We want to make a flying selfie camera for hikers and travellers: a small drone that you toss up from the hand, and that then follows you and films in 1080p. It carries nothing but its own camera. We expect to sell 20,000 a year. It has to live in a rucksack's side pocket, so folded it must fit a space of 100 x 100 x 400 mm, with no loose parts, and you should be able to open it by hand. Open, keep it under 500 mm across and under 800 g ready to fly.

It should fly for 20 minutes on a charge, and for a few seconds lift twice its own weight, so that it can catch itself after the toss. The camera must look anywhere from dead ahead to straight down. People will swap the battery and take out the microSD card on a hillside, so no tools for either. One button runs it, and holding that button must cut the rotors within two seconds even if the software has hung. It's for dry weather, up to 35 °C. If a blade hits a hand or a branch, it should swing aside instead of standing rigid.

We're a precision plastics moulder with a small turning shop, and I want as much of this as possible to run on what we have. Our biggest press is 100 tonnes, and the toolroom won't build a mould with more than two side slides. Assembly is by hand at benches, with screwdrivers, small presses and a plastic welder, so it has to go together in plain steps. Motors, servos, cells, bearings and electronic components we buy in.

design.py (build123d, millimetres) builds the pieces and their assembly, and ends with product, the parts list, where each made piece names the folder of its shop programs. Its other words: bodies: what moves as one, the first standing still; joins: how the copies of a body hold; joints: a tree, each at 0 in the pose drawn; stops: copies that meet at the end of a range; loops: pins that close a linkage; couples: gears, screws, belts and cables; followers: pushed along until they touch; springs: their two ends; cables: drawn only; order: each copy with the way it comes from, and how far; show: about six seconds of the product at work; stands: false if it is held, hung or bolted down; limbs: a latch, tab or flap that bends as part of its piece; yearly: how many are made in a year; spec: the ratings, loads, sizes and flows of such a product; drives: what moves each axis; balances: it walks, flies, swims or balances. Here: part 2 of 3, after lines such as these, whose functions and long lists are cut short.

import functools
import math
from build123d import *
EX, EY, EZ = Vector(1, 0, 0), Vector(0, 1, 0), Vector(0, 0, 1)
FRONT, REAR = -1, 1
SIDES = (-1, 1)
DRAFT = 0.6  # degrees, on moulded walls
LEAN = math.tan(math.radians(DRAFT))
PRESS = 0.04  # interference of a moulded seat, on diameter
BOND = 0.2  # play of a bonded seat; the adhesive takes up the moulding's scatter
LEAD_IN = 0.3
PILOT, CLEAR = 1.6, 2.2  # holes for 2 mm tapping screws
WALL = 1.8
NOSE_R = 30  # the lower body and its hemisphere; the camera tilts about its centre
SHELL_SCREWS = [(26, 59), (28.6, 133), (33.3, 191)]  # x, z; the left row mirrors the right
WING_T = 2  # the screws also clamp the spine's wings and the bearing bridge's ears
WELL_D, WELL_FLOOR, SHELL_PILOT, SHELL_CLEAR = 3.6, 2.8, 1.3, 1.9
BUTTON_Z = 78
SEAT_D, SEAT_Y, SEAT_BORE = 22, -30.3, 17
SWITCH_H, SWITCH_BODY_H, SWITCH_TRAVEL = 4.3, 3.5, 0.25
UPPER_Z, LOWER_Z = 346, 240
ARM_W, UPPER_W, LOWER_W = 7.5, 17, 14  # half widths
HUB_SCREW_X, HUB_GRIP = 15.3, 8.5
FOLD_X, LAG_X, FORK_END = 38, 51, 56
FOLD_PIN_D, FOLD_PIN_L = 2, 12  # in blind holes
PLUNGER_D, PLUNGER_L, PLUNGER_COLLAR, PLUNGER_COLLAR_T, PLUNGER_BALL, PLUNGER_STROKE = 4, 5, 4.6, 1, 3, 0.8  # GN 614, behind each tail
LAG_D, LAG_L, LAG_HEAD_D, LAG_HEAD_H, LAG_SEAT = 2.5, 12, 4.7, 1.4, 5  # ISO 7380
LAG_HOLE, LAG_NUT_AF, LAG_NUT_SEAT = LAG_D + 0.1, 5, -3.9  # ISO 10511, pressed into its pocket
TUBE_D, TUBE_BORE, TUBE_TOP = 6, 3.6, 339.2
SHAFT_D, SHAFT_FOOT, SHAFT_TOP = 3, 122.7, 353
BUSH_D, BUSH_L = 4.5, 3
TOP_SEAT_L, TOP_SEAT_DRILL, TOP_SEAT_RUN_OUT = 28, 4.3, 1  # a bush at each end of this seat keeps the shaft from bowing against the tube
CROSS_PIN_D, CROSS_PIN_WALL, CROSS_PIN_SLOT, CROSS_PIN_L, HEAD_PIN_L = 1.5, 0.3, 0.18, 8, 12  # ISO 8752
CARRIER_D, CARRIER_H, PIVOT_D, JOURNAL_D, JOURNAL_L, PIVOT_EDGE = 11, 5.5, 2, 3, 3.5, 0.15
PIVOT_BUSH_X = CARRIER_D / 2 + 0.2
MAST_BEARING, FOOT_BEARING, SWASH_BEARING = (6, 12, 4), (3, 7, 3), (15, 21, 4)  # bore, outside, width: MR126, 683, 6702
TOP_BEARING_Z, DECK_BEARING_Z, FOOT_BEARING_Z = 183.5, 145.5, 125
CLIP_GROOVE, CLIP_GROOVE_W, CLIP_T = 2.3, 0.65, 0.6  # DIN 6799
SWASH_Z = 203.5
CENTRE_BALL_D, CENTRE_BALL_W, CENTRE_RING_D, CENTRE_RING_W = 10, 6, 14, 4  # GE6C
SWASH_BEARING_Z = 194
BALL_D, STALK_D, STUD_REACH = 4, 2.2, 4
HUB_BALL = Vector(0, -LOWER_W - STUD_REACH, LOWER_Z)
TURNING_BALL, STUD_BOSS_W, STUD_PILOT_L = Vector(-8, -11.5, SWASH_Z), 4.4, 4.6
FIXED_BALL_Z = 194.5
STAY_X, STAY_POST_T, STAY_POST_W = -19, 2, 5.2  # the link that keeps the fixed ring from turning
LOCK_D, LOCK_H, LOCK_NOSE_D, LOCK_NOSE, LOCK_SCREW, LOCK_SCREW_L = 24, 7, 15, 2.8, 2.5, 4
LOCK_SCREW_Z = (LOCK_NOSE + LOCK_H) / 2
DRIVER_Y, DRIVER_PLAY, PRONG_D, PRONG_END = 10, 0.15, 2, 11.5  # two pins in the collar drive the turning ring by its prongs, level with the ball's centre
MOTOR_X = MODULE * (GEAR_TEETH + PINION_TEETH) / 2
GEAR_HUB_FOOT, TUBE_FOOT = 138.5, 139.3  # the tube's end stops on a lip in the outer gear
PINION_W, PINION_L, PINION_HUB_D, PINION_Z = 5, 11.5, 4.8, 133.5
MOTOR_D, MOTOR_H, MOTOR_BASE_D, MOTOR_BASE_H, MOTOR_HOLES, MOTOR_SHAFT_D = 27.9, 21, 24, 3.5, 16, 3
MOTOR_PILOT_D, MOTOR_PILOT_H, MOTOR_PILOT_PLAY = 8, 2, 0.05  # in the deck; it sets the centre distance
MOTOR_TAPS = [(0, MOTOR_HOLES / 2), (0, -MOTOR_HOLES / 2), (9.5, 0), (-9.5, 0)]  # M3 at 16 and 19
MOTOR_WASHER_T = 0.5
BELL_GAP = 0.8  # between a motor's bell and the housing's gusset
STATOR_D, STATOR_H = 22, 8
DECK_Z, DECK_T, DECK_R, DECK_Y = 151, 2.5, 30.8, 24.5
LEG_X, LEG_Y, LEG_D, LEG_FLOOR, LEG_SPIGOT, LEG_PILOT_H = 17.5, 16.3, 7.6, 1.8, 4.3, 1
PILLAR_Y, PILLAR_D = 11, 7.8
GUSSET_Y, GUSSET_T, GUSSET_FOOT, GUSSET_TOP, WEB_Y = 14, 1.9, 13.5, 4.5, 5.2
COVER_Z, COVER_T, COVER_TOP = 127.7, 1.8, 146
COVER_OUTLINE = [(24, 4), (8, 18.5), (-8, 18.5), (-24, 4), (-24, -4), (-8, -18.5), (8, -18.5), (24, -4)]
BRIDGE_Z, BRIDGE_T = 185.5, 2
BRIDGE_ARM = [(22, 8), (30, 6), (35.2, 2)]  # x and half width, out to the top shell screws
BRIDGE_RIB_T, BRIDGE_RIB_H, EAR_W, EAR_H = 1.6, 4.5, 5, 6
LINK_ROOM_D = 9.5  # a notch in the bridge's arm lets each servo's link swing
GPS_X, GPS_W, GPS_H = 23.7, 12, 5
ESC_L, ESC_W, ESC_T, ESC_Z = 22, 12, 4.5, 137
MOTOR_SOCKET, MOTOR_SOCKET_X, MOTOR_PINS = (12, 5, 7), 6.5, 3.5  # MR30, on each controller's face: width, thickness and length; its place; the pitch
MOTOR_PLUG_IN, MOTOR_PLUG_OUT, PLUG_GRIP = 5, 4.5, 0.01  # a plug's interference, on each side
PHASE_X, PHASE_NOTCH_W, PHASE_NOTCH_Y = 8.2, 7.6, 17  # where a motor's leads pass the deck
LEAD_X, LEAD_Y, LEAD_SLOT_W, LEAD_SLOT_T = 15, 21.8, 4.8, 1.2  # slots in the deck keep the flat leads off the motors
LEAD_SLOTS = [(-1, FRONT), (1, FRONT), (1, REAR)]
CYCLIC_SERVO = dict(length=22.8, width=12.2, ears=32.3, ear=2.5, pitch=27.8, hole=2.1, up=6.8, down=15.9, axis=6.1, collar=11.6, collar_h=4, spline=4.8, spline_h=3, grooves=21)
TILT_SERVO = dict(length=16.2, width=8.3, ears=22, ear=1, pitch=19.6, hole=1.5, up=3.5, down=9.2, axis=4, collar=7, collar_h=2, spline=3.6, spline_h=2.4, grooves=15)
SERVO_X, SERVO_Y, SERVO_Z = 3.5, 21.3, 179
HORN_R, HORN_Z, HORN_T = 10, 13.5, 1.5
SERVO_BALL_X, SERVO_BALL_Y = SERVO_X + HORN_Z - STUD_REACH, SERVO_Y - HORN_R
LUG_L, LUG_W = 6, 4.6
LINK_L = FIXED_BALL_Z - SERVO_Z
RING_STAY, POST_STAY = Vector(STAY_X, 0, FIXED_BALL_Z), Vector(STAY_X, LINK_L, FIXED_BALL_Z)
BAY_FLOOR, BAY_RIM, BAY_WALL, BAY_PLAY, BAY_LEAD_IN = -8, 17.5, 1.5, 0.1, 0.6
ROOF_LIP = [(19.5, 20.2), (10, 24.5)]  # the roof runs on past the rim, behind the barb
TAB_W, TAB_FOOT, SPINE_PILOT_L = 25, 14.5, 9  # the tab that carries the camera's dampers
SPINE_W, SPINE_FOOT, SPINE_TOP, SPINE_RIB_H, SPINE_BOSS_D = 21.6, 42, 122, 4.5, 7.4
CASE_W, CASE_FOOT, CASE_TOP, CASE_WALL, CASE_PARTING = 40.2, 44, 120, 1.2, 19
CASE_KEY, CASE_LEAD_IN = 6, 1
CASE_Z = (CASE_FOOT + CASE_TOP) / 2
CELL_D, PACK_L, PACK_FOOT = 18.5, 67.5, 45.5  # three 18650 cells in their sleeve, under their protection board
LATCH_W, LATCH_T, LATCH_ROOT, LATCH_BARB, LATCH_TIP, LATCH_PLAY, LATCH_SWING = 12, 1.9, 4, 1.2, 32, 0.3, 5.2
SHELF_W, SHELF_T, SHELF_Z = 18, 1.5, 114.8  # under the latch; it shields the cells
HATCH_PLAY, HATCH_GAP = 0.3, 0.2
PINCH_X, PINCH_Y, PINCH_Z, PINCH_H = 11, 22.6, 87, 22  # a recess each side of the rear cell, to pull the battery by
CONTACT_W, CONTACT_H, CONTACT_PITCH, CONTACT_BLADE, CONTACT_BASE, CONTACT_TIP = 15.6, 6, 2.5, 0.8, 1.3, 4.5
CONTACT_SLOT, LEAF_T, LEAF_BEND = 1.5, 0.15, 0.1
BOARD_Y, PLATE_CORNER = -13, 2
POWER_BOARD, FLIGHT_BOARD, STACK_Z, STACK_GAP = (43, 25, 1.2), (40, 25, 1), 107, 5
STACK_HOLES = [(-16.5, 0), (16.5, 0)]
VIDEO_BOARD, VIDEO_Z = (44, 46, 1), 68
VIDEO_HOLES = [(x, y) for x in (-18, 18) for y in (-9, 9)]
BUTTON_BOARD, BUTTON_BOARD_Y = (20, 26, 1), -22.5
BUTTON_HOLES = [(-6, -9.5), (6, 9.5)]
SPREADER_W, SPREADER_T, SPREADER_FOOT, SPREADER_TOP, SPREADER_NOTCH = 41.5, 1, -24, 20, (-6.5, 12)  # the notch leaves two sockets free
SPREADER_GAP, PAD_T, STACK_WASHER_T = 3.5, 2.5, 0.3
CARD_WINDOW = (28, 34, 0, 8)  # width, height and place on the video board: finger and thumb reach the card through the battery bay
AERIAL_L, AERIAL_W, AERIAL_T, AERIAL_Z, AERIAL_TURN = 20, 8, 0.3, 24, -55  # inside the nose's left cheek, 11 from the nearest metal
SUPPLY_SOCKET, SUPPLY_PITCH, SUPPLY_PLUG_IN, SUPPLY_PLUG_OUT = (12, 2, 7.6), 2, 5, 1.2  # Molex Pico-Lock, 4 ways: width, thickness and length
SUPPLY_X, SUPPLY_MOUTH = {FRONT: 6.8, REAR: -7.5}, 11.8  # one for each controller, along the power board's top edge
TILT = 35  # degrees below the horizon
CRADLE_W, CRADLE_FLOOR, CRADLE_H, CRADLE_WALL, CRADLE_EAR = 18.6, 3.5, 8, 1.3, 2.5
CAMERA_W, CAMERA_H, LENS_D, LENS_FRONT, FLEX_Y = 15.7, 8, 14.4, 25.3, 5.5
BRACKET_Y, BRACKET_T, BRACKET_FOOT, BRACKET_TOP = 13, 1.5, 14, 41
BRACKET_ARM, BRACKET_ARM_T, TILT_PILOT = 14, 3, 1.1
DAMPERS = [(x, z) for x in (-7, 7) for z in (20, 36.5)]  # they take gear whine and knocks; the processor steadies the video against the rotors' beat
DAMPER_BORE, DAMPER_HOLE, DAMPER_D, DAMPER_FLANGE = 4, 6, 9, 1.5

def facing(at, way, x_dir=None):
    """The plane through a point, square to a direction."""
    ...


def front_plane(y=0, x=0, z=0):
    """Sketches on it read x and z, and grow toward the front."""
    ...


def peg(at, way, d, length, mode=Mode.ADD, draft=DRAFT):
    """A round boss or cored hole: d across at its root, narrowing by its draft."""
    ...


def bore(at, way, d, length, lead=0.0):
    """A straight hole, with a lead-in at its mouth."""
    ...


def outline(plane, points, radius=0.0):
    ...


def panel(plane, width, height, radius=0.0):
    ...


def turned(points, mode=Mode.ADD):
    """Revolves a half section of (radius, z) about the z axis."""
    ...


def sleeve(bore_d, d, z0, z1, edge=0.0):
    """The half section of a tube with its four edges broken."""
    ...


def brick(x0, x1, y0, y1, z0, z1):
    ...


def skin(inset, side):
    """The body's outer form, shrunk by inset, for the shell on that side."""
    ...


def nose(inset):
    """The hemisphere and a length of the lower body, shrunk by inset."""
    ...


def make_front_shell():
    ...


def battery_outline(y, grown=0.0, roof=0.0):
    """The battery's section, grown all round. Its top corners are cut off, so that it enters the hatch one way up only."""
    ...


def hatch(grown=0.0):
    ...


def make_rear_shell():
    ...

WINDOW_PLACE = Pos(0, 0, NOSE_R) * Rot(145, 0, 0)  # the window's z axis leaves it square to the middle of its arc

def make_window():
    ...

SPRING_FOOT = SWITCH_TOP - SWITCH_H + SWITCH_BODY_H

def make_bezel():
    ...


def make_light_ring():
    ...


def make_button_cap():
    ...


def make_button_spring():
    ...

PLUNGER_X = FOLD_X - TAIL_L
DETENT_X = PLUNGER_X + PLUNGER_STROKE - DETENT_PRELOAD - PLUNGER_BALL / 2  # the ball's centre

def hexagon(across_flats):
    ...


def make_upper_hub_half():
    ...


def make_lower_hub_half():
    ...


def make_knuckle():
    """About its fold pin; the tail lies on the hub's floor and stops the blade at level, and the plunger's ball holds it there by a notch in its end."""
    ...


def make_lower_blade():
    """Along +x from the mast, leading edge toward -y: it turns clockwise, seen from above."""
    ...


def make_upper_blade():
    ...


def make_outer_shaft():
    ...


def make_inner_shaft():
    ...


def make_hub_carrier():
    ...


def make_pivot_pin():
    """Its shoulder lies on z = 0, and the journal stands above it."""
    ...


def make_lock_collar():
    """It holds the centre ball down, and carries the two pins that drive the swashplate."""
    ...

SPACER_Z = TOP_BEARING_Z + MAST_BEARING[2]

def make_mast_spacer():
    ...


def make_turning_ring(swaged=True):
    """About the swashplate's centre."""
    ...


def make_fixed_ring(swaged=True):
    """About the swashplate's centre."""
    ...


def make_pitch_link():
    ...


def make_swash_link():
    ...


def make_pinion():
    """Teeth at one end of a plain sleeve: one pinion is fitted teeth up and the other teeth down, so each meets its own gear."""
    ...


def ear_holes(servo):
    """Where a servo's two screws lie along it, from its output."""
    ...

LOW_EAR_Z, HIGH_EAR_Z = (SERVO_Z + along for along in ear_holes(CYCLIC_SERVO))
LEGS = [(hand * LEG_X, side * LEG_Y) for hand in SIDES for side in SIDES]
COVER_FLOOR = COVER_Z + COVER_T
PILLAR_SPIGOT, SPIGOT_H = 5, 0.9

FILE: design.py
def make_gear_housing():
    under = DECK_Z - DECK_T
    with BuildPart() as housing:
        with BuildSketch(Plane.XY.offset(under)):
            Circle(DECK_R)
            Rectangle(2 * DECK_R + 2, 2 * DECK_Y, mode=Mode.INTERSECT)
            for hand, side in LEAD_SLOTS:
                with Locations((hand * LEAD_X, side * LEAD_Y)):
                    Rectangle(LEAD_SLOT_W, LEAD_SLOT_T, mode=Mode.SUBTRACT)
                with Locations((hand * LEAD_X, side * DECK_Y)):
                    Rectangle(LEAD_SLOT_T, 2 * (DECK_Y - LEAD_Y), mode=Mode.SUBTRACT)
        extrude(amount=DECK_T)
        peg((0, 0, under), -EZ, MAST_BEARING[1] + 4, under - DECK_BEARING_Z)
        bore((0, 0, DECK_BEARING_Z), EZ, MAST_BEARING[1] - PRESS, MAST_BEARING[2], LEAD_IN)
        bore((0, 0, under), EZ, MAST_BEARING[1] - 2, DECK_T)
        for hand in SIDES:
            bore((hand * MOTOR_X, 0, DECK_Z), -EZ, MOTOR_PILOT_D, DECK_T, LEAD_IN)
            extrude(panel(Plane.XY.shift_origin((hand * PHASE_X, hand * DECK_Y, 0)).offset(under), PHASE_NOTCH_W, 2 * (DECK_Y - PHASE_NOTCH_Y), 1.5), DECK_T, mode=Mode.SUBTRACT)
            for side in SIDES:
                bore((hand * MOTOR_X, side * MOTOR_HOLES / 2, under), EZ, 3.4, DECK_T)
        for x, y in LEGS:  # hollow legs, with a spigot that centres the cover and the spine
            peg((x, y, under), -EZ, LEG_D, under - COVER_FLOOR)
            peg((x, y, COVER_FLOOR), -EZ, LEG_SPIGOT, COVER_T + LEG_PILOT_H, draft=3)
            peg((x, y, DECK_Z), -EZ, 4.7, DECK_Z - COVER_FLOOR - LEG_FLOOR, Mode.SUBTRACT)
            bore((x, y, COVER_Z - LEG_PILOT_H), EZ, CLEAR, 6)
        for side in SIDES:  # hollow pillars for the bridge, each with a gusset to a leg, and a lug for each servo's lower ear
            at = Vector(0, side * PILLAR_Y, 0)
            sections = [(DECK_Z, GUSSET_FOOT, GUSSET_T), (BRIDGE_Z, GUSSET_TOP, GUSSET_T - 2 * LEAN * (BRIDGE_Z - DECK_Z))]
            loft([panel(Plane.XY.shift_origin((-side * reach / 2, side * GUSSET_Y, 0)).offset(z), reach + LEAN * (BRIDGE_Z - z), thickness) for z, reach, thickness in sections])
            for start, end, top in ((WEB_Y, PILLAR_Y, TOP_BEARING_Z - 2), (PILLAR_Y, SERVO_Y, LOW_EAR_Z)):  # webs toward the mast and to the lug
                extrude(panel(Plane.XY.shift_origin((0, side * (start + end) / 2, 0)).offset(DECK_Z), GUSSET_T + 0.3, end - start), top - DECK_Z, taper=DRAFT)
            peg(at + EZ * DECK_Z, EZ, PILLAR_D, BRIDGE_Z - DECK_Z)
            peg(at + EZ * BRIDGE_Z, EZ, PILLAR_SPIGOT, SPIGOT_H - 0.1, draft=3)
            peg(at + EZ * under, EZ, 4.7, BRIDGE_Z - under - 8, Mode.SUBTRACT)
            bore(at + EZ * (BRIDGE_Z + 1), -EZ, PILOT, 7.8)
            lug = facing((SERVO_X - LUG_L / 2, side * SERVO_Y, DECK_Z), EZ, EX)
            extrude(panel(lug, LUG_L + 2 * LEAN * (LOW_EAR_Z - DECK_Z), LUG_W - 0.4, 0.5), LOW_EAR_Z + 2.2 - DECK_Z, taper=DRAFT)
            bore((SERVO_X + 1, side * SERVO_Y, LOW_EAR_Z), -EX, PILOT, LUG_L + 2)
        for hand in SIDES:
            peg((hand * MOTOR_X, 0, DECK_Z + MOTOR_BASE_H - BELL_GAP), EZ, MOTOR_D + 2 * BELL_GAP, MOTOR_H, Mode.SUBTRACT, -DRAFT)
    return housing.part


def make_gear_cover():
    with BuildPart() as cover:
        with BuildSketch(Plane.XY.offset(COVER_Z)):
            add(outline(Plane.XY, COVER_OUTLINE, 3))
            for x, y in LEGS:
                SlotCenterPoint((x * 0.8, y * 0.8), (x, y), LEG_D)
        extrude(amount=COVER_T)
        extrude(outline(Plane.XY.offset(COVER_FLOOR), COVER_OUTLINE, 3), COVER_TOP - COVER_FLOOR, taper=DRAFT)
        with BuildSketch(Plane.XY.offset(COVER_TOP)):
            add(outline(Plane.XY, COVER_OUTLINE, 3))
            offset(amount=-1.4)
        extrude(amount=COVER_FLOOR - COVER_TOP, taper=DRAFT, mode=Mode.SUBTRACT)
        peg((0, 0, COVER_Z), -EZ, FOOT_BEARING[1] + 3.6, COVER_Z - FOOT_BEARING_Z)
        bore((0, 0, FOOT_BEARING_Z), EZ, FOOT_BEARING[1] - PRESS, FOOT_BEARING[2], LEAD_IN)
        bore((0, 0, COVER_Z), EZ, FOOT_BEARING[1] - 1.4, COVER_T)
        for x, y in LEGS:
            bore((x, y, COVER_Z), EZ, LEG_SPIGOT + 0.2, COVER_T)
    return cover.part


def make_bearing_bridge():
    """Two ribbed arms tie the mast's top bearing to the shells, whose top screws clamp their ears."""
    top, post_face, (screw_x, screw_z), end = BRIDGE_Z + BRIDGE_T, STAY_X + STUD_REACH, SHELL_SCREWS[2], BRIDGE_ARM[-1][0]
    arm = [*((x, -y) for x, y in BRIDGE_ARM), *reversed(BRIDGE_ARM)]
    with BuildPart() as bridge:
        with BuildSketch(Plane.XY.offset(BRIDGE_Z)):
            Circle(MAST_BEARING[1] / 2 + 3)
            with Locations((0.5, 0)):
                RectangleRounded(LUG_L, 2 * SERVO_Y + LUG_W, 0.5)
            SlotCenterToCenter(2 * PILLAR_Y, PILLAR_D + 0.2, rotation=90)
            Polygon(*arm, *((-x, -y) for x, y in arm), align=None)
            with Locations((post_face / 2, LINK_L)):
                RectangleRounded(-post_face, STAY_POST_W, 0.5)
            with Locations(*((SERVO_BALL_X, side * SERVO_BALL_Y) for side in SIDES)):
                Circle(LINK_ROOM_D / 2, mode=Mode.SUBTRACT)
        extrude(amount=BRIDGE_T)
        peg((0, 0, BRIDGE_Z), -EZ, MAST_BEARING[1] + 2.6, BRIDGE_Z - TOP_BEARING_Z + 1.2)
        for hand in SIDES:
            root = MAST_BEARING[1] / 2 + 0.5
            extrude(panel(Plane.XY.shift_origin((hand * (root + end) / 2, 0, 0)).offset(BRIDGE_Z), end - root, BRIDGE_RIB_T), -BRIDGE_RIB_H, taper=DRAFT)
            extrude(panel(Plane.XY.shift_origin((hand * (end - EAR_W / 2), 0, 0)).offset(top), EAR_W, WING_T + LEAN * EAR_H), EAR_H, taper=DRAFT)
            with BuildSketch(front_plane(0, hand * screw_x, screw_z + EAR_H / 2 - 0.3)):  # open to the top: the pillars set the height
                SlotCenterToCenter(EAR_H, SHELL_CLEAR, rotation=90)
            extrude(amount=WING_T, both=True, mode=Mode.SUBTRACT)
        for side in SIDES:
            extrude(panel(facing((SERVO_X - LUG_L / 2, side * SERVO_Y, top), EZ, EX), LUG_L, LUG_W, 0.5), HIGH_EAR_Z + 2.2 - top)
            bore((SERVO_X + 1, side * SERVO_Y, HIGH_EAR_Z), -EX, PILOT, LUG_L + 2)
            bore((0, side * PILLAR_Y, BRIDGE_Z), EZ, PILLAR_SPIGOT + 0.15, SPIGOT_H)
            bore((0, side * PILLAR_Y, BRIDGE_Z), EZ, CLEAR, BRIDGE_T)
        post = facing((post_face + STAY_POST_T / 2, LINK_L, top), EZ, EX)
        extrude(panel(post, STAY_POST_T, STAY_POST_W, 0.5), FIXED_BALL_Z + STAY_POST_W / 2 - top, taper=DRAFT)
        bore(POST_STAY, EX, CLEAR, 2 * STUD_REACH)
        bore((0, 0, top), -EZ, MAST_BEARING[1] - PRESS, MAST_BEARING[2], LEAD_IN)
        bore((0, 0, top), -EZ, MAST_BEARING[1] - 2, 10)
    return bridge.part


# ---------------------------------------------------------------- spine and battery

BAY_FRONT, PACK_FRONT = BAY_FLOOR - BAY_WALL, BAY_FLOOR + CASE_WALL
BOARD_POSTS = [(x, STACK_Z + z) for x, z in STACK_HOLES] + [(x, VIDEO_Z + z) for x, z in VIDEO_HOLES]


def bay():
    """It follows the draft of the battery's case."""
    less = 2 * (LEAN * (CASE_PARTING - BAY_FLOOR) - BAY_PLAY)
    section = lambda y: panel(front_plane(y, 0, CASE_Z), CASE_W - less + 2 * LEAN * (y - BAY_FLOOR), CASE_TOP - CASE_FOOT - less + 2 * LEAN * (y - BAY_FLOOR), 1.5 + LEAN * (y - BAY_FLOOR))
    lip_end = ROOF_LIP[-1][1]
    with BuildPart() as room:
        extrude(section(BAY_RIM - BAY_LEAD_IN), -2 * BAY_LEAD_IN, taper=-45)
        split(bisect_by=Plane.XY.offset(CASE_TOP - 2), keep=Keep.BOTTOM)
        extrude(section(BAY_FLOOR), -40, taper=-DRAFT)
        extrude(outline(Plane.YZ, [(lip_end - 1, CASE_TOP), (lip_end + 0.5, CASE_TOP), (lip_end + 0.5, CASE_TOP + 1.5)]), CASE_W / 2 - 2, both=True)
    return room.part


def latch_window():
    return brick(0.4 - LATCH_W / 2, LATCH_W / 2 - 0.4, CASE_PARTING - 4, CASE_PARTING + LATCH_PLAY, CASE_TOP, SPINE_TOP + 1)


def make_spine():
    plan = [(SPINE_W + LEAN * BAY_FRONT, BAY_FRONT), (SPINE_W, 0), (SPINE_W - LEAN * BAY_RIM, BAY_RIM)]
    side = [(BAY_FRONT, SPINE_FOOT + LEAN * (BAY_RIM - BAY_FRONT)), (BAY_RIM, SPINE_FOOT), (BAY_RIM, SPINE_TOP), (BAY_FRONT, SPINE_TOP)]
    (low_x, low_z), (high_x, high_z) = SHELL_SCREWS[:2]
    wings = [[(20.5, low_z - 9), (low_x + 1.9, low_z - 3.5), (low_x + 1.9, low_z + 3.5), (20.5, low_z + 9)],
             [(20.5, SPINE_TOP - 22), (high_x + 0.4, SPINE_TOP - 4), (high_x + 1.9, high_z + 3.5), (high_x - 3.9, high_z + 3.5), (high_x - 3.9, SPINE_TOP + 5), (SPINE_W + 1.2, SPINE_TOP - 1), (20.5, SPINE_TOP - 1)]]
    with BuildPart() as spine:
        extrude(outline(Plane.XY, plan + [(-x, y) for x, y in reversed(plan)]), SPINE_TOP + 1)
        extrude(outline(Plane.YZ, side), SPINE_W + 1, both=True, mode=Mode.INTERSECT)
        lip_plan = [plan[-1], *ROOF_LIP]
        extrude(outline(Plane.XY.offset(CASE_TOP), lip_plan + [(-x, y) for x, y in reversed(lip_plan)]), SPINE_TOP - CASE_TOP)
        for hand in SIDES:
            for wing in wings:
                extrude(outline(front_plane(), [(hand * x, z) for x, z in wing][::hand]), WING_T / 2, both=True)
            for x, z in SHELL_SCREWS[:2]:
                bore((hand * x, -WING_T, z), EY, SHELL_CLEAR, 2 * WING_T)
            with BuildSketch(front_plane(BAY_FRONT, hand * LEG_X, SPINE_TOP - 1)):  # ear under a front leg
                Rectangle(SPINE_BOSS_D + 0.3, 2)
            extrude(amount=LEG_Y + BAY_FRONT + SPINE_BOSS_D / 2 + 0.1, taper=DRAFT)
            extrude(panel(Plane.XY.shift_origin((hand * LEG_X, 0, 0)).offset(SPINE_TOP - 0.5), BAY_WALL, 2 * LEG_Y), SPINE_RIB_H + 0.5, taper=DRAFT)  # rib from boss to boss
        for x, y in LEGS:
            peg((x, y, SPINE_TOP - 0.5), EZ, SPINE_BOSS_D, COVER_Z - SPINE_TOP + 0.5)
            peg((x, y, COVER_Z), -EZ, LEG_SPIGOT, LEG_PILOT_H + 0.2, Mode.SUBTRACT, 3)
            bore((x, y, COVER_Z), -EZ, PILOT, SPINE_PILOT_L)
        add(bay(), mode=Mode.SUBTRACT)
        extrude(panel(front_plane(BAY_RIM, 0, (TAB_FOOT + SPINE_FOOT + 1) / 2), TAB_W, SPINE_FOOT + 1 - TAB_FOOT, 1), BAY_WALL)
        for x, z in DAMPERS:
            bore((x, BAY_RIM, z), -EY, DAMPER_HOLE, BAY_WALL)
        for x, z in BOARD_POSTS:
            peg((x, BAY_FRONT, z), -EY, 4.4, BAY_FRONT - BOARD_Y)
            bore((x, BOARD_Y, z), EY, PILOT, BAY_FLOOR - BOARD_Y, LEAD_IN)
        extrude(panel(front_plane(BAY_FLOOR, 0, STACK_Z), CONTACT_W + 1, CONTACT_H + 1, 0.5), BAY_WALL, mode=Mode.SUBTRACT)
        extrude(panel(front_plane(BAY_FLOOR, CARD_WINDOW[2], VIDEO_Z + CARD_WINDOW[3]), *CARD_WINDOW[:2], 2), BAY_WALL, mode=Mode.SUBTRACT)
        add(latch_window(), mode=Mode.SUBTRACT)
    return spine.part


def case_room():
    """The roof is thicker than the other walls, as the latch is cut from it."""
    with BuildPart() as room:
        extrude(battery_outline(PACK_FRONT, -CASE_WALL - LEAN * (CASE_PARTING - PACK_FRONT), LATCH_T - CASE_WALL), -45, taper=-DRAFT)
    return room.part


def latch_slits():
    """They free the latch, which reaches out through the cover."""
    with BuildPart() as slits:
        for hand in SIDES:
            extrude(panel(front_plane(LATCH_ROOT, hand * (LATCH_W / 2 + 0.6), CASE_TOP - 1), 1.2, 4.4), LATCH_ROOT - LATCH_TIP - 1, taper=-DRAFT)
    return slits.part


def make_battery_case():
    with BuildPart() as case:
        for length in (CASE_PARTING - BAY_FLOOR, CASE_PARTING - LATCH_TIP):
            extrude(battery_outline(CASE_PARTING), length, taper=DRAFT)
        chamfer(case.faces().sort_by(Axis.Y)[0].edges(), CASE_LEAD_IN)
        add(case_room(), mode=Mode.SUBTRACT)
        add(skin(WALL, REAR) + (skin(0, REAR) & brick(-LATCH_W / 2 - 0.5, LATCH_W / 2 + 0.5, 0, 40, CASE_TOP - 5, CASE_TOP + 5)), mode=Mode.INTERSECT)
        add(latch_slits(), mode=Mode.SUBTRACT)
        barb = [(CASE_PARTING - 3.5, CASE_TOP - 0.3), (CASE_PARTING, CASE_TOP - 0.3), (CASE_PARTING, CASE_TOP + LATCH_BARB), (CASE_PARTING - 0.6, CASE_TOP + LATCH_BARB)]
        extrude(outline(Plane.YZ, barb), LATCH_W / 2 - 1, both=True)
        extrude(panel(front_plane(BAY_FLOOR + 2, 0, STACK_Z), CONTACT_W + 0.4, CONTACT_H + 0.4, 0.5), 3, mode=Mode.SUBTRACT)
    return case.part


def pack_section(z):
    """Two cells side by side on the case's floor, and the third behind them."""
    front = PACK_FRONT + CELL_D / 2
    with BuildSketch(Plane.XY.offset(z)) as section:
        Polygon((-CELL_D / 2, front), (CELL_D / 2, front), (0, front + CELL_D * math.sin(math.radians(60))), align=None)
        offset(amount=CELL_D / 2)
    return section.sketch


def make_battery_cover():
    rib_y = PINCH_Y - 5
    with BuildPart() as cover:
        add(skin(0, REAR) & hatch(-HATCH_GAP))
        add(skin(WALL, REAR), mode=Mode.SUBTRACT)
        with BuildPart(mode=Mode.PRIVATE) as inside:
            for z in (PACK_FOOT + 0.2, PACK_FOOT + 20, STACK_Z):  # ribs that centre the cover in the case and cradle the rear cell
                extrude(panel(front_plane(rib_y, 0, z), CASE_W, 1.2), -14, taper=-DRAFT)
            add(case_room(), mode=Mode.INTERSECT)
            extrude(pack_section(CASE_FOOT), CASE_TOP - CASE_FOOT, mode=Mode.SUBTRACT)
            extrude(panel(front_plane(LATCH_TIP, 0, SHELF_Z - SHELF_T / 2), SHELF_W, SHELF_T), LATCH_TIP - LATCH_ROOT, taper=DRAFT)
            for hand in SIDES:
                left, right = PINCH_X - CASE_WALL, CASE_W / 2 - CASE_WALL - 0.2
                extrude(panel(front_plane(PINCH_Y - CASE_WALL, hand * (left + right) / 2, PINCH_Z), right - left, PINCH_H + 2 * CASE_WALL, 3), -10, taper=-2 * DRAFT)
            add(skin(WALL / 2, REAR), mode=Mode.INTERSECT)
        add(inside.part)
        for hand in SIDES:
            extrude(panel(front_plane(PINCH_Y, hand * (PINCH_X + 10), PINCH_Z), 20, PINCH_H, 2), -10, taper=-2 * DRAFT, mode=Mode.SUBTRACT)
        extrude(panel(front_plane(LATCH_TIP, 0, SHELF_Z + 5), LATCH_W + 0.6, 10, 1), 8, mode=Mode.SUBTRACT)  # the latch dips in this notch
    return cover.part


# ---------------------------------------------------------------- camera


SPLINE_SEAT = TILT_SERVO["spline"] - PRESS


def splined(plane, d, grooves):
    """The section of a hobby servo's output spline."""
    with BuildSketch(plane) as section:
        Circle(d / 2)
        with PolarLocations(d / 2, grooves):
            Rectangle(0.14 * d, 0.45 * math.pi * d / grooves, mode=Mode.SUBTRACT)
    return section.sketch


def make_camera_cradle():
    """The tilt axis is x, and the lens looks along z."""
    with BuildPart() as cradle:
        extrude(panel(Plane.XY.offset(CRADLE_FLOOR), CRADLE_W, CRADLE_W, 1.5), CRADLE_H, taper=DRAFT)
        extrude(panel(Plane.XY.offset(CRADLE_FLOOR + CRADLE_WALL), CAMERA_W + BOND, CAMERA_W + BOND, 0.3), CRADLE_H, taper=-DRAFT, mode=Mode.SUBTRACT)
        extrude(panel(Plane.XY.shift_origin((0, FLEX_Y, 0)), 11.5, 2, 0.5), CRADLE_H, mode=Mode.SUBTRACT)  # the flex leaves here
        for hand in SIDES:
            with BuildSketch(Plane.XY.offset(CRADLE_FLOOR)):
                with Locations((hand * (CRADLE_W - CRADLE_EAR) / 2, 0)):
                    Rectangle(CRADLE_EAR, 7.2)
            extrude(amount=-2 * CRADLE_FLOOR, taper=DRAFT)
        chamfer(cradle.edges().filter_by(Axis.X).group_by(Axis.Z)[0], 1.8)
        extrude(splined(facing((0, 0, 0), EX, EZ), SPLINE_SEAT, TILT_SERVO["grooves"]), CRADLE_W, mode=Mode.SUBTRACT)
        bore((0, 0, 0), -EX, PIVOT_D + 0.2, CRADLE_W)
    return cradle.part


DAMPER_SQUEEZE = 0.2
POST_END = BAY_RIM + DAMPER_FLANGE - DAMPER_SQUEEZE
PIVOT_ARM_X, PIVOT_SEAT = -CRADLE_W / 2 - 0.2 - BRACKET_ARM_T / 2, PIVOT_D + 0.1  # the pivot is bonded
TILT_EARS = [NOSE_R + along for along in ear_holes(TILT_SERVO)]


def make_camera_bracket():
    reach, grow = BRACKET_Y + 4.5, 2 * LEAN * BRACKET_Y
    with BuildPart() as bracket:
        extrude(panel(front_plane(BRACKET_Y + BRACKET_T, 0.3, (BRACKET_FOOT + BRACKET_TOP) / 2), 2 * BRACKET_ARM, BRACKET_TOP - BRACKET_FOOT + 1, 1), BRACKET_T)
        extrude(panel(front_plane(BRACKET_Y, PIVOT_ARM_X, NOSE_R), BRACKET_ARM_T + grow, 9), reach, taper=DRAFT)
        middle = sum(TILT_EARS) / 2
        extrude(panel(front_plane(BRACKET_Y, BRACKET_ARM - BRACKET_ARM_T / 2, middle), BRACKET_ARM_T + grow, TILT_SERVO["ears"] + 2), reach - 1.5, taper=DRAFT)
        notch = front_plane(TILT_SERVO["width"] / 2 + 0.2, BRACKET_ARM, middle)
        extrude(panel(notch, 10, TILT_SERVO["length"] + 0.2), 10, taper=-DRAFT, mode=Mode.SUBTRACT)
        for z in TILT_EARS:
            bore((0, 0, z), EX, TILT_PILOT, 20)
        bore((0, 0, NOSE_R), -EX, PIVOT_SEAT, 20)
        for x, z in DAMPERS:
            peg((x, BRACKET_Y + BRACKET_T, z), EY, DAMPER_BORE, POST_END - BRACKET_Y - BRACKET_T)
            bore((x, POST_END, z), -EY, PILOT, POST_END - BRACKET_Y, 0.2)
    return bracket.part


# ---------------------------------------------------------------- boards


def plate(size, holes):
    with BuildPart() as board:
        with BuildSketch():
            RectangleRounded(size[0], size[1], PLATE_CORNER)
            with Locations(*holes):
                Circle(CLEAR / 2, mode=Mode.SUBTRACT)
        extrude(amount=size[2])
    return board.part


def make_power_board():
    return plate(POWER_BOARD, STACK_HOLES)


def make_flight_board():
    return plate(FLIGHT_BOARD, STACK_HOLES)


def make_video_board():
    return plate(VIDEO_BOARD, VIDEO_HOLES)


def make_button_board():
    return plate(BUTTON_BOARD, BUTTON_HOLES)


SPREADER_OUTLINE = [(-SPREADER_W / 2, SPREADER_FOOT), (SPREADER_W / 2, SPREADER_FOOT), (SPREADER_W / 2, SPREADER_TOP), (SPREADER_NOTCH[0], SPREADER_TOP), SPREADER_NOTCH, (-SPREADER_W / 2, SPREADER_NOTCH[1])]


def make_heat_spreader():
    with BuildPart() as spreader:
        extrude(outline(Plane.XY, SPREADER_OUTLINE, PLATE_CORNER), SPREADER_T)
        with Locations(*VIDEO_HOLES):
            Hole(CLEAR / 2)
    return spreader.part


# ---------------------------------------------------------------- bought parts


def shank(d, length, tip, tip_l):
    return [(0, -length), (tip / 2, -length), (d / 2, tip_l - length), (d / 2, 0)]

def cross_recess(top, d):
    for turn in (0, 90):
        with Locations(Pos(0, 0, top) * Rot(0, 0, turn)):
            Box(1.1 * d, 0.25 * d, 0.8 * d, mode=Mode.SUBTRACT)


def make_tapping_screw(d, length, flange=0.0):
    with BuildPart() as screw:
        turned(shank(d, length, 0.2 * d, 0.8 * d) + [(0.95 * d, 0), (0.95 * d, 0.48 * d), (0.65 * d, 0.83 * d), (0, 0.83 * d)])
        if flange:
            peg((0, 0, 0), EZ, flange, 0.5, draft=0)
        cross_recess(0.83 * d, d)
    return screw.part


def make_socket_screw(d, length, head, key):
    """head: the half section above the bearing face."""
    with BuildPart() as screw:
        turned(shank(d, length, 0.76 * d, 0.12 * d) + head + [(0, head[-1][1])])
        extrude(outline(Plane.XY.offset(head[-1][1]), hexagon(key)), -0.4 * d, mode=Mode.SUBTRACT)
    return screw.part


def make_set_screw():
    with BuildPart() as screw:
        turned(shank(LOCK_SCREW, LOCK_SCREW_L, 1.9, 0.3) + [(0, 0)])
        extrude(outline(Plane.XY, hexagon(1.3)), -1, mode=Mode.SUBTRACT)
    return screw.part


def make_nut(d, across_flats, height):
    with BuildPart() as nut:
        extrude(outline(Plane.XY, hexagon(across_flats)), height)
        r, edge = across_flats / 2, 0.16 * height
        turned([(d / 2, 0), (r, 0), (1.16 * r, edge), (1.16 * r, height - edge), (r, height), (d / 2, height)], Mode.INTERSECT)
    return nut.part


def make_lock_nut():
    with BuildPart() as nut:
        add(make_nut(LAG_D, LAG_NUT_AF, 2))
        turned([(LAG_D / 2, 2), (2.35, 2), (2, 2.75), (LAG_D / 2, 2.75)])  # the nylon insert's crown
    return nut.part


def make_plunger_sleeve():
    """Its face lies on z = 0; the spring behind the ball is not drawn."""
    r, collar, out = PLUNGER_D / 2, PLUNGER_COLLAR / 2, PLUNGER_STROKE - PLUNGER_BALL / 2
    with BuildPart() as plunger:
        turned([(0, -PLUNGER_L), (r - LEAD_IN, -PLUNGER_L), (r, LEAD_IN - PLUNGER_L), (r, -PLUNGER_COLLAR_T), (collar, -PLUNGER_COLLAR_T), (collar, 0), (0, 0)])
        with Locations((0, 0, out), (0, 0, out - PLUNGER_STROKE)):
            Sphere(PLUNGER_BALL / 2 + 0.02, mode=Mode.SUBTRACT)
        bore((0, 0, out), -EZ, PLUNGER_BALL + 0.06, PLUNGER_STROKE)
    return plunger.part


def make_plunger_ball():
    with BuildPart() as steel_ball:
        Sphere(PLUNGER_BALL / 2)
    return steel_ball.part


def make_dowel(d, length, edge=0.2):
    with BuildPart() as pin:
        Cylinder(d / 2, length, align=(Align.CENTER, Align.CENTER, Align.MIN))
        chamfer(pin.edges().filter_by(GeomType.CIRCLE), edge)
    return pin.part


def make_spring_pin(length):
    with BuildPart() as pin:
        Cylinder(CROSS_PIN_D / 2, length)
        chamfer(pin.edges().filter_by(GeomType.CIRCLE), 0.35, CROSS_PIN_WALL / 2)
        Cylinder(CROSS_PIN_D / 2 - CROSS_PIN_WALL, length, mode=Mode.SUBTRACT)
        with Locations((0, -CROSS_PIN_D / 2, 0)):
            Box(CROSS_PIN_SLOT, CROSS_PIN_D, length, mode=Mode.SUBTRACT)
    return pin.part


def make_sleeve(bore_d, d, length, edge=0.0):
    with BuildPart() as tube:
        turned(sleeve(bore_d, d, 0, length, edge))
    return tube.part


def make_clip():
    with BuildPart() as clip:
        with BuildSketch():
            Circle(3)
            Circle(CLIP_GROOVE / 2, mode=Mode.SUBTRACT)
            Polygon((0, -0.97), (0.7, -0.97), (3.2, -1.4), (3.2, 1.4), (0.7, 0.97), (0, 0.97), align=None, mode=Mode.SUBTRACT)
        extrude(amount=CLIP_T)
    return clip.part


def race(size):
    """Outside diameter of a ball bearing's inner ring."""
    return size[0] + 0.32 * (size[1] - size[0])


def ball_row(size, play, mode):
    ball_r = 0.13 * (size[1] - size[0])
    add(Solid.make_torus(race(size) / 2 + 0.6 * ball_r, ball_r + play, Plane.XY.offset(size[2] / 2)), mode=mode)


def make_inner_ring(size):
    with BuildPart() as ring:
        turned(sleeve(size[0], race(size), 0, size[2], 0.1))
        ball_row(size, 0.02, Mode.SUBTRACT)
    return ring.part


def make_outer_ring(size):
    """With its balls and shields."""
    inside, outside, width = race(size) / 2 + 0.03, size[1] / 2, size[2]
    shield = outside - 0.16 * (size[1] - size[0])
    with BuildPart() as ring:
        turned([(inside, 0.3), (shield, 0.3), (shield, 0), (outside - 0.15, 0), (outside, 0.15), (outside, width - 0.15), (outside - 0.15, width), (shield, width), (shield, width - 0.3), (inside, width - 0.3)])
        ball_row(size, 0, Mode.ADD)
    return ring.part


def make_centre_ball():
    with BuildPart() as ball:
        Sphere(CENTRE_BALL_D / 2)
        Box(2 * CENTRE_BALL_D, 2 * CENTRE_BALL_D, CENTRE_BALL_W, mode=Mode.INTERSECT)
        Hole(TUBE_D / 2)
    return ball.part


def make_centre_ring():
    with BuildPart() as ring:
        Cylinder(CENTRE_RING_D / 2, CENTRE_RING_W)
        chamfer(ring.edges().filter_by(GeomType.CIRCLE), 0.2)
        Sphere(CENTRE_BALL_D / 2 + 0.03, mode=Mode.SUBTRACT)
    return ring.part


def make_ball_stud():
    with BuildPart() as stud:
        turned(shank(2, 4, 1.5, 0.25) + [(1.3, 0), (1.3, 0.9), (0.9, 1.5), (0.9, STUD_REACH), (0, STUD_REACH)])
        extrude(outline(Plane.XY, hexagon(3.2)), 0.9)
        with Locations((0, 0, STUD_REACH)):
            Sphere(BALL_D / 2)
    return stud.part


def make_insert():
    with BuildPart() as insert:
        turned(sleeve(2, 3, -4, 0))
    return insert.part


def make_motor_base():
    with BuildPart() as base:
        with BuildSketch():
            Circle(MOTOR_BASE_D / 2)
            with PolarLocations(MOTOR_BASE_D / 2, 4, 45):
                Circle(MOTOR_BASE_D * 0.17, mode=Mode.SUBTRACT)  # open between the four arms
            with Locations(*MOTOR_TAPS):
                Circle(1.5, mode=Mode.SUBTRACT)
        extrude(amount=MOTOR_BASE_H)
        peg((0, 0, 0), EZ, 0.4 * STATOR_D, MOTOR_H - 3, draft=0)  # the bearing tube that carries the stator
        peg((0, 0, 0), -EZ, MOTOR_PILOT_D - MOTOR_PILOT_PLAY, MOTOR_PILOT_H, draft=0)
        chamfer(base.edges().group_by(Axis.Z)[0], LEAD_IN)
        Hole(MOTOR_SHAFT_D / 2 + 0.03)
    return base.part


def make_motor_windings():
    with BuildPart() as stator:
        with Locations((0, 0, (MOTOR_BASE_H + MOTOR_H - 2.6) / 2)):
            Cylinder(STATOR_D / 2, STATOR_H)
            Cylinder(STATOR_D / 2 - 1, MOTOR_H - 3.4 - MOTOR_BASE_H)
            Cylinder(STATOR_D * 0.2, MOTOR_H, mode=Mode.SUBTRACT)
            with PolarLocations(STATOR_D * 0.42, 12):
                Box(STATOR_D * 0.3, STATOR_D * 0.04, MOTOR_H, mode=Mode.SUBTRACT)
    return stator.part


def make_motor_bell():
    """The pinion is pressed up to the collar on its shaft."""
    r, shaft, collar, tip, stop, under = MOTOR_D / 2, MOTOR_SHAFT_D / 2, PINION_HUB_D / 2, PINION_Z - DECK_Z, PINION_Z + PINION_L - DECK_Z, -MOTOR_PILOT_H - 0.05
    with BuildPart() as bell:
        turned([(0, tip), (shaft - 0.2, tip), (shaft, tip + 0.2), (shaft, stop), (collar, stop), (collar, under), (shaft, under), (shaft, MOTOR_H - 2.95),
                (3, MOTOR_H - 2.95), (3, MOTOR_H - 1.5), (STATOR_D / 2 + 0.25, MOTOR_H - 1.5), (STATOR_D / 2 + 0.25, MOTOR_BASE_H + 0.5), (r, MOTOR_BASE_H + 0.5), (r, MOTOR_H - 0.8), (r - 0.8, MOTOR_H), (0, MOTOR_H)])
        with BuildSketch(Plane.XY.offset(MOTOR_H)):
            with PolarLocations(7.8, 6):
                RectangleRounded(5, 4.8, 1)  # air windows
        extrude(amount=-1.5, mode=Mode.SUBTRACT)
    return bell.part


def make_servo_case(length, width, ears, ear, pitch, hole, up, down, axis, collar, collar_h, spline, **_):
    middle = axis - length / 2
    with BuildPart() as case:
        extrude(panel(Plane.XY.shift_origin((middle, 0, 0)).offset(-down), length, width, 0.6), up + down)
        with BuildSketch():
            with Locations((middle, 0)):
                RectangleRounded(ears, width, 1)
                with GridLocations(pitch, 0, 2, 1):
                    Circle(hole / 2, mode=Mode.SUBTRACT)
        extrude(amount=ear)
        peg((0, 0, up), EZ, collar, collar_h, draft=0)
        peg((-0.57 * collar, 0, up), EZ, collar / 2, collar_h, draft=0)
        bore((0, 0, up + collar_h), -EZ, spline + 0.1, 2)
    return case.part


def make_servo_output(up, collar_h, spline, spline_h, grooves, **_):
    with BuildPart() as output:
        peg((0, 0, up + collar_h - 2), EZ, spline, 2, draft=0)
        extrude(splined(Plane.XY.offset(up + collar_h), spline, grooves), spline_h)
    return output.part


def make_servo_horn():
    spline, foot = CYCLIC_SERVO["spline"], CYCLIC_SERVO["up"] + CYCLIC_SERVO["collar_h"]
    with BuildPart() as horn:
        peg((0, 0, foot + 0.5), EZ, spline + 2.4, HORN_Z + HORN_T - foot - 0.5, draft=0)
        with BuildSketch(Plane.XY.offset(HORN_Z)):
            SlotCenterPoint((0, HORN_R / 2), (0, HORN_R), 5)
        extrude(amount=HORN_T)
        bore((0, 0, foot), EZ, spline, CYCLIC_SERVO["spline_h"])
        bore((0, HORN_R, HORN_Z), EZ, 2, HORN_T)
        peg((0, 0, HORN_Z + HORN_T), EZ, 3.6, 1, draft=0)  # its screw
        cross_recess(HORN_Z + HORN_T + 1, 2)
    return horn.part


def make_block(length, width, height, radius=0.5):
    with BuildPart() as block:
        extrude(panel(Plane.XY, length, width, radius), height)
    return block.part


def keyed(plane, size, inset):
    """The section of a plug or its socket; the two corners that are cut off key it."""
    x, y = size[0] / 2 - inset, size[1] / 2 - inset
    return outline(plane, [(-x, -y), (x, -y), (x, y / 3), (x - 2 * y / 3, y), (2 * y / 3 - x, y), (-x, y / 3)])


def make_socket(size, depth):
    """Its mouth lies on z = 0."""
    with BuildPart() as socket:
        extrude(keyed(Plane.XY, size, 0), -size[2])
        extrude(keyed(Plane.XY, size, size[1] / 8), -depth, mode=Mode.SUBTRACT)
    return socket.part


def make_plug(size, depth, grip):
    with BuildPart() as plug:
        extrude(keyed(Plane.XY, size, size[1] / 8 - PLUG_GRIP), -depth)
        chamfer(plug.edges().group_by(Axis.Z)[0], size[1] / 10)
        extrude(keyed(Plane.XY, (size[0] - size[1] / 4, size[1]), 0), grip)
    return plug.part


MOTOR_MOUTH = Location(facing((-MOTOR_SOCKET_X, MOTOR_SOCKET[2] - ESC_W / 2, ESC_T + MOTOR_SOCKET[1] / 2), EY, -EX))  # on the controller


def make_speed_controller():
    with BuildPart() as unit:
        extrude(panel(Plane.XY, ESC_L, ESC_W, 1), ESC_T)
        chamfer(unit.edges().group_by(Axis.Z)[-1], 0.8)
        add(MOTOR_MOUTH * make_socket(MOTOR_SOCKET, MOTOR_PLUG_IN))
    return unit.part


def make_gps():
    with BuildPart() as unit:
        extrude(panel(Plane.XY, GPS_W, GPS_W, 1), GPS_H - 0.2)
        extrude(panel(Plane.XY, GPS_W - 3, GPS_W - 3), GPS_H)  # the patch
    return unit.part


AERIAL_WAY = (-EY).rotate(Axis.Z, AERIAL_TURN)


def make_aerial():
    """In its place; it follows the wall that it sticks to."""
    with BuildPart() as aerial:
        add(nose(WALL) - nose(WALL + AERIAL_T))
        extrude(panel(facing((0, 0, AERIAL_Z), AERIAL_WAY, EZ), AERIAL_L - 1, AERIAL_W, 0.5), NOSE_R, mode=Mode.INTERSECT)
    return aerial.part


CONTACTS = [CONTACT_PITCH * (k - 2.5) for k in range(6)]  # two for plus, thermistor, data, two for minus
NOSE_Y, SLOT_L = BOARD_Y + CONTACT_BASE + 0.2, CONTACT_TIP + 0.4


def make_pack():
    """In its place in the body; the nose reaches through the case and the bay, and holds the contact springs."""
    with BuildPart() as pack:
        extrude(pack_section(PACK_FOOT), PACK_L)
        extrude(panel(front_plane(PACK_FRONT, 0, STACK_Z), CONTACT_W, CONTACT_H, 0.5), PACK_FRONT - NOSE_Y)
        for x in CONTACTS:
            extrude(panel(front_plane(NOSE_Y, x, STACK_Z), CONTACT_SLOT, CONTACT_H - 1.4), -SLOT_L, mode=Mode.SUBTRACT)
    return pack.part


def make_contact_spring():
    """Its back lies on z = 0, on the floor of its slot; the two leaves pinch a blade."""
    wall, pinch = CONTACT_SLOT / 2, CONTACT_BLADE / 2 - LEAF_BEND + LEAF_T
    leaf = [(wall, 0), (wall, 1), (pinch, SLOT_L - 1.2), (wall - 0.05, SLOT_L - 0.2)]
    half = [*leaf, *((x - LEAF_T, max(z, LEAF_T)) for x, z in reversed(leaf))]
    with BuildPart() as spring:
        extrude(outline(Plane.XZ, half + [(-x, z) for x, z in reversed(half)]), CONTACT_H / 2 - 1.2, both=True)
    return spring.part


def make_battery_contacts():
    with BuildPart() as plug:
        extrude(panel(Plane.XY, CONTACT_W, CONTACT_H, 0.5), CONTACT_BASE)
        for x in CONTACTS:
            extrude(panel(Plane.XY.shift_origin((x, 0, 0)), CONTACT_BLADE, CONTACT_H - 2), CONTACT_BASE + CONTACT_TIP)
    return plug.part


def make_camera():
    foot = CRADLE_FLOOR + CRADLE_WALL
    with BuildPart() as camera:
        extrude(panel(Plane.XY.offset(foot), CAMERA_W, CAMERA_W, 0.8), CAMERA_H)
        turned([(0, foot), (6, foot), (6, LENS_FRONT - 7), (LENS_D / 2, LENS_FRONT - 5), (LENS_D / 2, LENS_FRONT), (LENS_D / 2 - 1, LENS_FRONT),  # M12 lens
                (LENS_D / 2 - 1.7, LENS_FRONT - 0.8), (LENS_D / 2 - 1.7, LENS_FRONT - 2), (0, LENS_FRONT - 2)])
    return camera.part


def make_lens():
    r = LENS_D / 2 - 1.7
    with BuildPart() as lens:
        with BuildSketch(Plane.XZ):
            with BuildLine():
                Polyline((0, LENS_FRONT + 0.4), (0, LENS_FRONT - 2), (r, LENS_FRONT - 2), (r, LENS_FRONT - 1))
                TangentArc((0, LENS_FRONT + 0.4), (r, LENS_FRONT - 1), tangent=(1, 0))
            make_face()
        revolve(axis=Axis.Z)
    return lens.part


def make_damper():
    a, b, c = DAMPER_BORE / 2, DAMPER_HOLE / 2, DAMPER_D / 2
    low, high = -BAY_WALL - DAMPER_FLANGE, DAMPER_FLANGE
    with BuildPart() as grommet:
        turned([(a, low), (c - 0.6, low), (c, low + 0.6), (c, -BAY_WALL), (b, -BAY_WALL), (b, 0), (c, 0), (c, high - 0.6), (c - 0.6, high), (a, high)])
    return grommet.part


def make_switch_body():
    with BuildPart() as body:
        extrude(panel(Plane.XY, 6, 6), SWITCH_BODY_H)
        with BuildSketch():
            with GridLocations(0, 4.5, 1, 2):
                Rectangle(9, 0.7)
        extrude(amount=0.3)
        bore((0, 0, SWITCH_BODY_H), -EZ, 3.7, 0.8 + SWITCH_TRAVEL)
    return body.part


def make_switch_stem():
    with BuildPart() as stem:
        peg((0, 0, SWITCH_BODY_H - 0.8), EZ, 3.5, SWITCH_H - SWITCH_BODY_H + 0.8, draft=0)
    return stem.part


# ---------------------------------------------------------------- assembly


def on(at, way, x_dir=None):
    """Stands a piece on a point with its z axis along way."""
    return Location(facing(at, way, x_dir))


def turned_round(point):
    """The same point on the other side of the mast."""
    return Vector(-point.X, -point.Y, point.Z)


def eye_axis(low, high):
    """Square to a pitch link, and outward as nearly as that allows."""
    along, out = (high - low).normalized(), EY * math.copysign(1, high.Y)
    return (out - along * out.dot(along)).normalized()


HEADS = [Pos(0, 0, z) * Rot(0, 0, turn) for z in (UPPER_Z, LOWER_Z) for turn in (0, 180)]  # upper right, upper left, lower right, lower left
PITCH_ENDS = [(TURNING_BALL, HUB_BALL), (turned_round(TURNING_BALL), turned_round(HUB_BALL))]
MOTORS = [Pos(hand * MOTOR_X, 0, DECK_Z) for hand in SIDES]  # the left one turns the upper rotor, the right one the lower
SERVOS = [on((SERVO_X, side * SERVO_Y, SERVO_Z), EX, EZ) for side in SIDES]
HORNS = [SERVOS[0] * Rot(0, 0, 180), SERVOS[1]]
TILT_SERVO_X = BRACKET_ARM + TILT_SERVO["ear"]
TILT_PLACE = on((TILT_SERVO_X, 0, NOSE_R), -EX, EZ)
CAMERA_PLACE = Pos(0, 0, NOSE_R) * Rot(90 + TILT, 0, 0)
BUTTON_PLACE = on((0, SEAT_Y, BUTTON_Z), -EY, EX)
SWITCH_PLACE = on((0, BUTTON_BOARD_Y - BUTTON_BOARD[2], BUTTON_Z), -EY, EX)
VIDEO_TOP = BOARD_Y - VIDEO_BOARD[2]
SPREADER_Y = VIDEO_TOP - SPREADER_GAP
ESC_Y = COVER_OUTLINE[1][1] - LEAN * (ESC_Z - COVER_FLOOR)
CONTROLLERS = [on((0, side * ESC_Y, ESC_Z), Vector(0, side, LEAN), EX * -side) for side in SIDES]  # the front one drives the left motor
POWER_TOP = BOARD_Y - POWER_BOARD[2]
SUPPLIES = [on((SUPPLY_X[side], POWER_TOP - SUPPLY_SOCKET[1] / 2, STACK_Z + SUPPLY_MOUTH), EZ, -EX) for side in SIDES]
SWASH_STUDS = [on(low - EY * side * STUD_REACH, EY * side) for side, (low, _) in zip(SIDES, PITCH_ENDS)]
LOCK_Z = SWASH_Z + CENTRE_BALL_W / 2

if __name__ == "__main__":
    upper_half, lower_half, knuckle, upper_blade, lower_blade = make_upper_hub_half(), make_lower_hub_half(), make_knuckle(), make_upper_blade(), make_lower_blade()
    pivot_pin, pinion, pitch_link, swash_link = make_pivot_pin(), make_pinion(), make_pitch_link(), make_swash_link()
    blade_screw = make_socket_screw(LAG_D, LAG_L, [(LAG_HEAD_D / 2, 0), (LAG_HEAD_D / 2, 0.21), (2.15, 0.56), (0.95, LAG_HEAD_H)], 1.5)
    hub_screw = make_socket_screw(2.5, 20, [(2.25, 0), (2.25, 2.25), (2.05, 2.5)], 2)
    motor_screw = make_socket_screw(3, 6, [(2.85, 0), (2.85, 0.25), (2.6, 0.66), (1.15, 1.65)], 2)
    hub_nut, small_nut, blade_nut, fold_pin = make_nut(2.5, 5, 2), make_nut(2, 4, 1.6), make_lock_nut(), make_dowel(FOLD_PIN_D, FOLD_PIN_L)
    plunger_sleeve, plunger_ball, contact_spring, swash_stud, driver_pin = make_plunger_sleeve(), make_plunger_ball(), make_contact_spring(), make_ball_stud(), make_dowel(FOLD_PIN_D, FOLD_PIN_L)
    pivot_bush, motor_plug = make_sleeve(JOURNAL_D + 0.03, BUSH_D + 0.02, BUSH_L, 0.1), make_plug(MOTOR_SOCKET, MOTOR_PLUG_IN, MOTOR_PLUG_OUT)
    supply_socket, supply_plug = make_socket(SUPPLY_SOCKET, SUPPLY_PLUG_IN), make_plug(SUPPLY_SOCKET, SUPPLY_PLUG_IN, SUPPLY_PLUG_OUT)
    shell_screw, frame_screw, short_screw, stack_screw = make_tapping_screw(1.7, 8), make_tapping_screw(2, 10), make_tapping_screw(2, 8), make_tapping_screw(2, 12)
    button_screw, tilt_screw, damper_screw = make_tapping_screw(2, 5), make_tapping_screw(1.4, 4), make_tapping_screw(2, 5, 6.5)
    mast_inner, mast_outer, bush, stud, insert = make_inner_ring(MAST_BEARING), make_outer_ring(MAST_BEARING), make_sleeve(SHAFT_D + 0.03, BUSH_D + 0.02, BUSH_L, 0.1), make_ball_stud(), make_insert()
    motor_base, motor_windings, motor_bell, controller = make_motor_base(), make_motor_windings(), make_motor_bell(), make_speed_controller()
    servo_case, servo_output, horn, damper = make_servo_case(**CYCLIC_SERVO), make_servo_output(**CYCLIC_SERVO), make_servo_horn(), make_damper()
    stack_spacer, spreader_spacer = make_sleeve(CLEAR, 4, STACK_GAP), make_sleeve(CLEAR, 4, SPREADER_GAP)
    motor_washer, stack_washer = make_sleeve(3.2, 7, MOTOR_WASHER_T), make_sleeve(CLEAR, 5, STACK_WASHER_T)
    nut_sides = (-1, -1, 1, 1)
    assembly = Compound(children=[
        make_front_shell(),  # Front shell-1
        make_rear_shell(),  # Rear shell-1
        WINDOW_PLACE * make_window(),  # Window-1
        *[on((hand * x, WELL_FLOOR, z), EY) * shell_screw for x, z in SHELL_SCREWS for hand in SIDES],  # Shell screw
        BUTTON_PLACE * make_bezel(),  # Bezel-1
        BUTTON_PLACE * make_light_ring(),  # Light ring-1
        BUTTON_PLACE * make_button_cap(),  # Button cap-1
        BUTTON_PLACE * Pos(0, 0, SPRING_FOOT) * make_button_spring(),  # Button spring-1
        on((0, BUTTON_BOARD_Y, BUTTON_Z), -EY, EX) * make_button_board(),  # Button board-1
        SWITCH_PLACE * make_switch_body(),  # Switch body-1
        SWITCH_PLACE * make_switch_stem(),  # Switch stem-1
        *[on((x, BUTTON_BOARD_Y, BUTTON_Z + z), EY) * button_screw for x, z in BUTTON_HOLES],  # Button screw
        *[head * upper_half for head in HEADS[:2]],  # Upper hub half
        *[head * lower_half for head in HEADS[2:]],  # Lower hub half
        *[head * on((-hand * HUB_SCREW_X, -HUB_GRIP, 0), -EY) * hub_screw for head, hand in zip(HEADS, nut_sides)],  # Hub screw
        *[head * on((-hand * HUB_SCREW_X, HUB_GRIP, 0), EY, EX) * hub_nut for head, hand in zip(HEADS, nut_sides)],  # Hub nut
        *[head * on((FOLD_X, -FOLD_PIN_L / 2, 0), EY) * fold_pin for head in HEADS],  # Fold pin
        *[head * on((PLUNGER_X, 0, 0), EX) * plunger_sleeve for head in HEADS],  # Detent sleeve
        *[head * Pos(DETENT_X, 0, 0) * plunger_ball for head in HEADS],  # Detent ball
        *[head * Pos(FOLD_X, 0, 0) * knuckle for head in HEADS],  # Knuckle
        *[head * upper_blade for head in HEADS[:2]],  # Upper blade
        *[head * lower_blade for head in HEADS[2:]],  # Lower blade
        *[head * Pos(LAG_X, 0, LAG_SEAT) * blade_screw for head in HEADS],  # Blade screw
        *[head * on((LAG_X, 0, LAG_NUT_SEAT), -EZ, EX) * blade_nut for head in HEADS],  # Blade nut
        on((0, 0, UPPER_Z), EY) * make_spring_pin(HEAD_PIN_L),  # Head pin-1
        Pos(0, 0, SHAFT_FOOT) * make_inner_shaft(),  # Inner shaft-1
        Pos(0, 0, TUBE_FOOT) * make_outer_shaft(),  # Outer shaft-1
        *[Pos(0, 0, z) * bush for z in (TUBE_FOOT, TUBE_TOP - BUSH_L, TUBE_TOP - TOP_SEAT_L)],  # Mast bush
        Pos(0, 0, LOWER_Z) * make_hub_carrier(),  # Hub carrier-1
        *[head * on((CARRIER_D / 2, 0, 0), EX) * pivot_pin for head in HEADS[2:]],  # Pivot pin
        *[head * on((PIVOT_BUSH_X, 0, 0), EX) * pivot_bush for head in HEADS[2:]],  # Pivot bush
        *[head * on((0, -LOWER_W, 0), -EY) * insert for head in HEADS[2:]],  # Stud insert
        *[head * on((0, -LOWER_W, 0), -EY) * stud for head in HEADS[2:]],  # Ball stud
        *[place * on((0, HORN_R, HORN_Z), -EZ) * stud for place in HORNS],  # Ball stud
        on(POST_STAY + EX * STUD_REACH, -EX) * stud,  # Ball stud-5
        *[place * Pos(0, HORN_R, HORN_Z + HORN_T) * small_nut for place in HORNS],  # Stud nut
        on(POST_STAY + EX * (STUD_REACH + STAY_POST_T - 0.05), EX) * small_nut,  # Stud nut-3
        *[on(low, eye_axis(low, high), (high - low).normalized()) * pitch_link for low, high in PITCH_ENDS],  # Pitch link
        *[on((SERVO_BALL_X, side * SERVO_BALL_Y, SERVO_Z), EX, EZ) * swash_link for side in SIDES],  # Swash link
        on(RING_STAY, EX, EY) * swash_link,  # Swash link-3
        Pos(0, 0, LOCK_Z) * make_lock_collar(),  # Lock collar-1
        on((TUBE_D / 2 + LOCK_SCREW_L, 0, LOCK_Z + LOCK_SCREW_Z), EX) * make_set_screw(),  # Collar screw-1
        *[on((0, side * DRIVER_Y, LOCK_Z + LOCK_H), -EZ) * driver_pin for side in SIDES],  # Driver pin
        *[place * swash_stud for place in SWASH_STUDS],  # Swash stud
        Pos(0, 0, SWASH_Z) * make_centre_ball(),  # Centre ball-1
        Pos(0, 0, SWASH_Z) * make_centre_ring(),  # Centre ball race-1
        Pos(0, 0, SWASH_Z) * make_turning_ring(),  # Swash turning ring-1
        Pos(0, 0, SWASH_Z) * make_fixed_ring(),  # Swash fixed ring-1
        Pos(0, 0, SWASH_BEARING_Z) * make_inner_ring(SWASH_BEARING),  # Swash bearing inner-1
        Pos(0, 0, SWASH_BEARING_Z) * make_outer_ring(SWASH_BEARING),  # Swash bearing outer-1
        Pos(0, 0, SPACER_Z) * make_mast_spacer(),  # Mast spacer-1
        *[Pos(0, 0, z) * mast_inner for z in (DECK_BEARING_Z, TOP_BEARING_Z)],  # Mast bearing inner
        *[Pos(0, 0, z) * mast_outer for z in (DECK_BEARING_Z, TOP_BEARING_Z)],  # Mast bearing outer
        Pos(0, 0, FOOT_BEARING_Z) * make_inner_ring(FOOT_BEARING),  # Foot bearing inner-1
        Pos(0, 0, FOOT_BEARING_Z) * make_outer_ring(FOOT_BEARING),  # Foot bearing outer-1
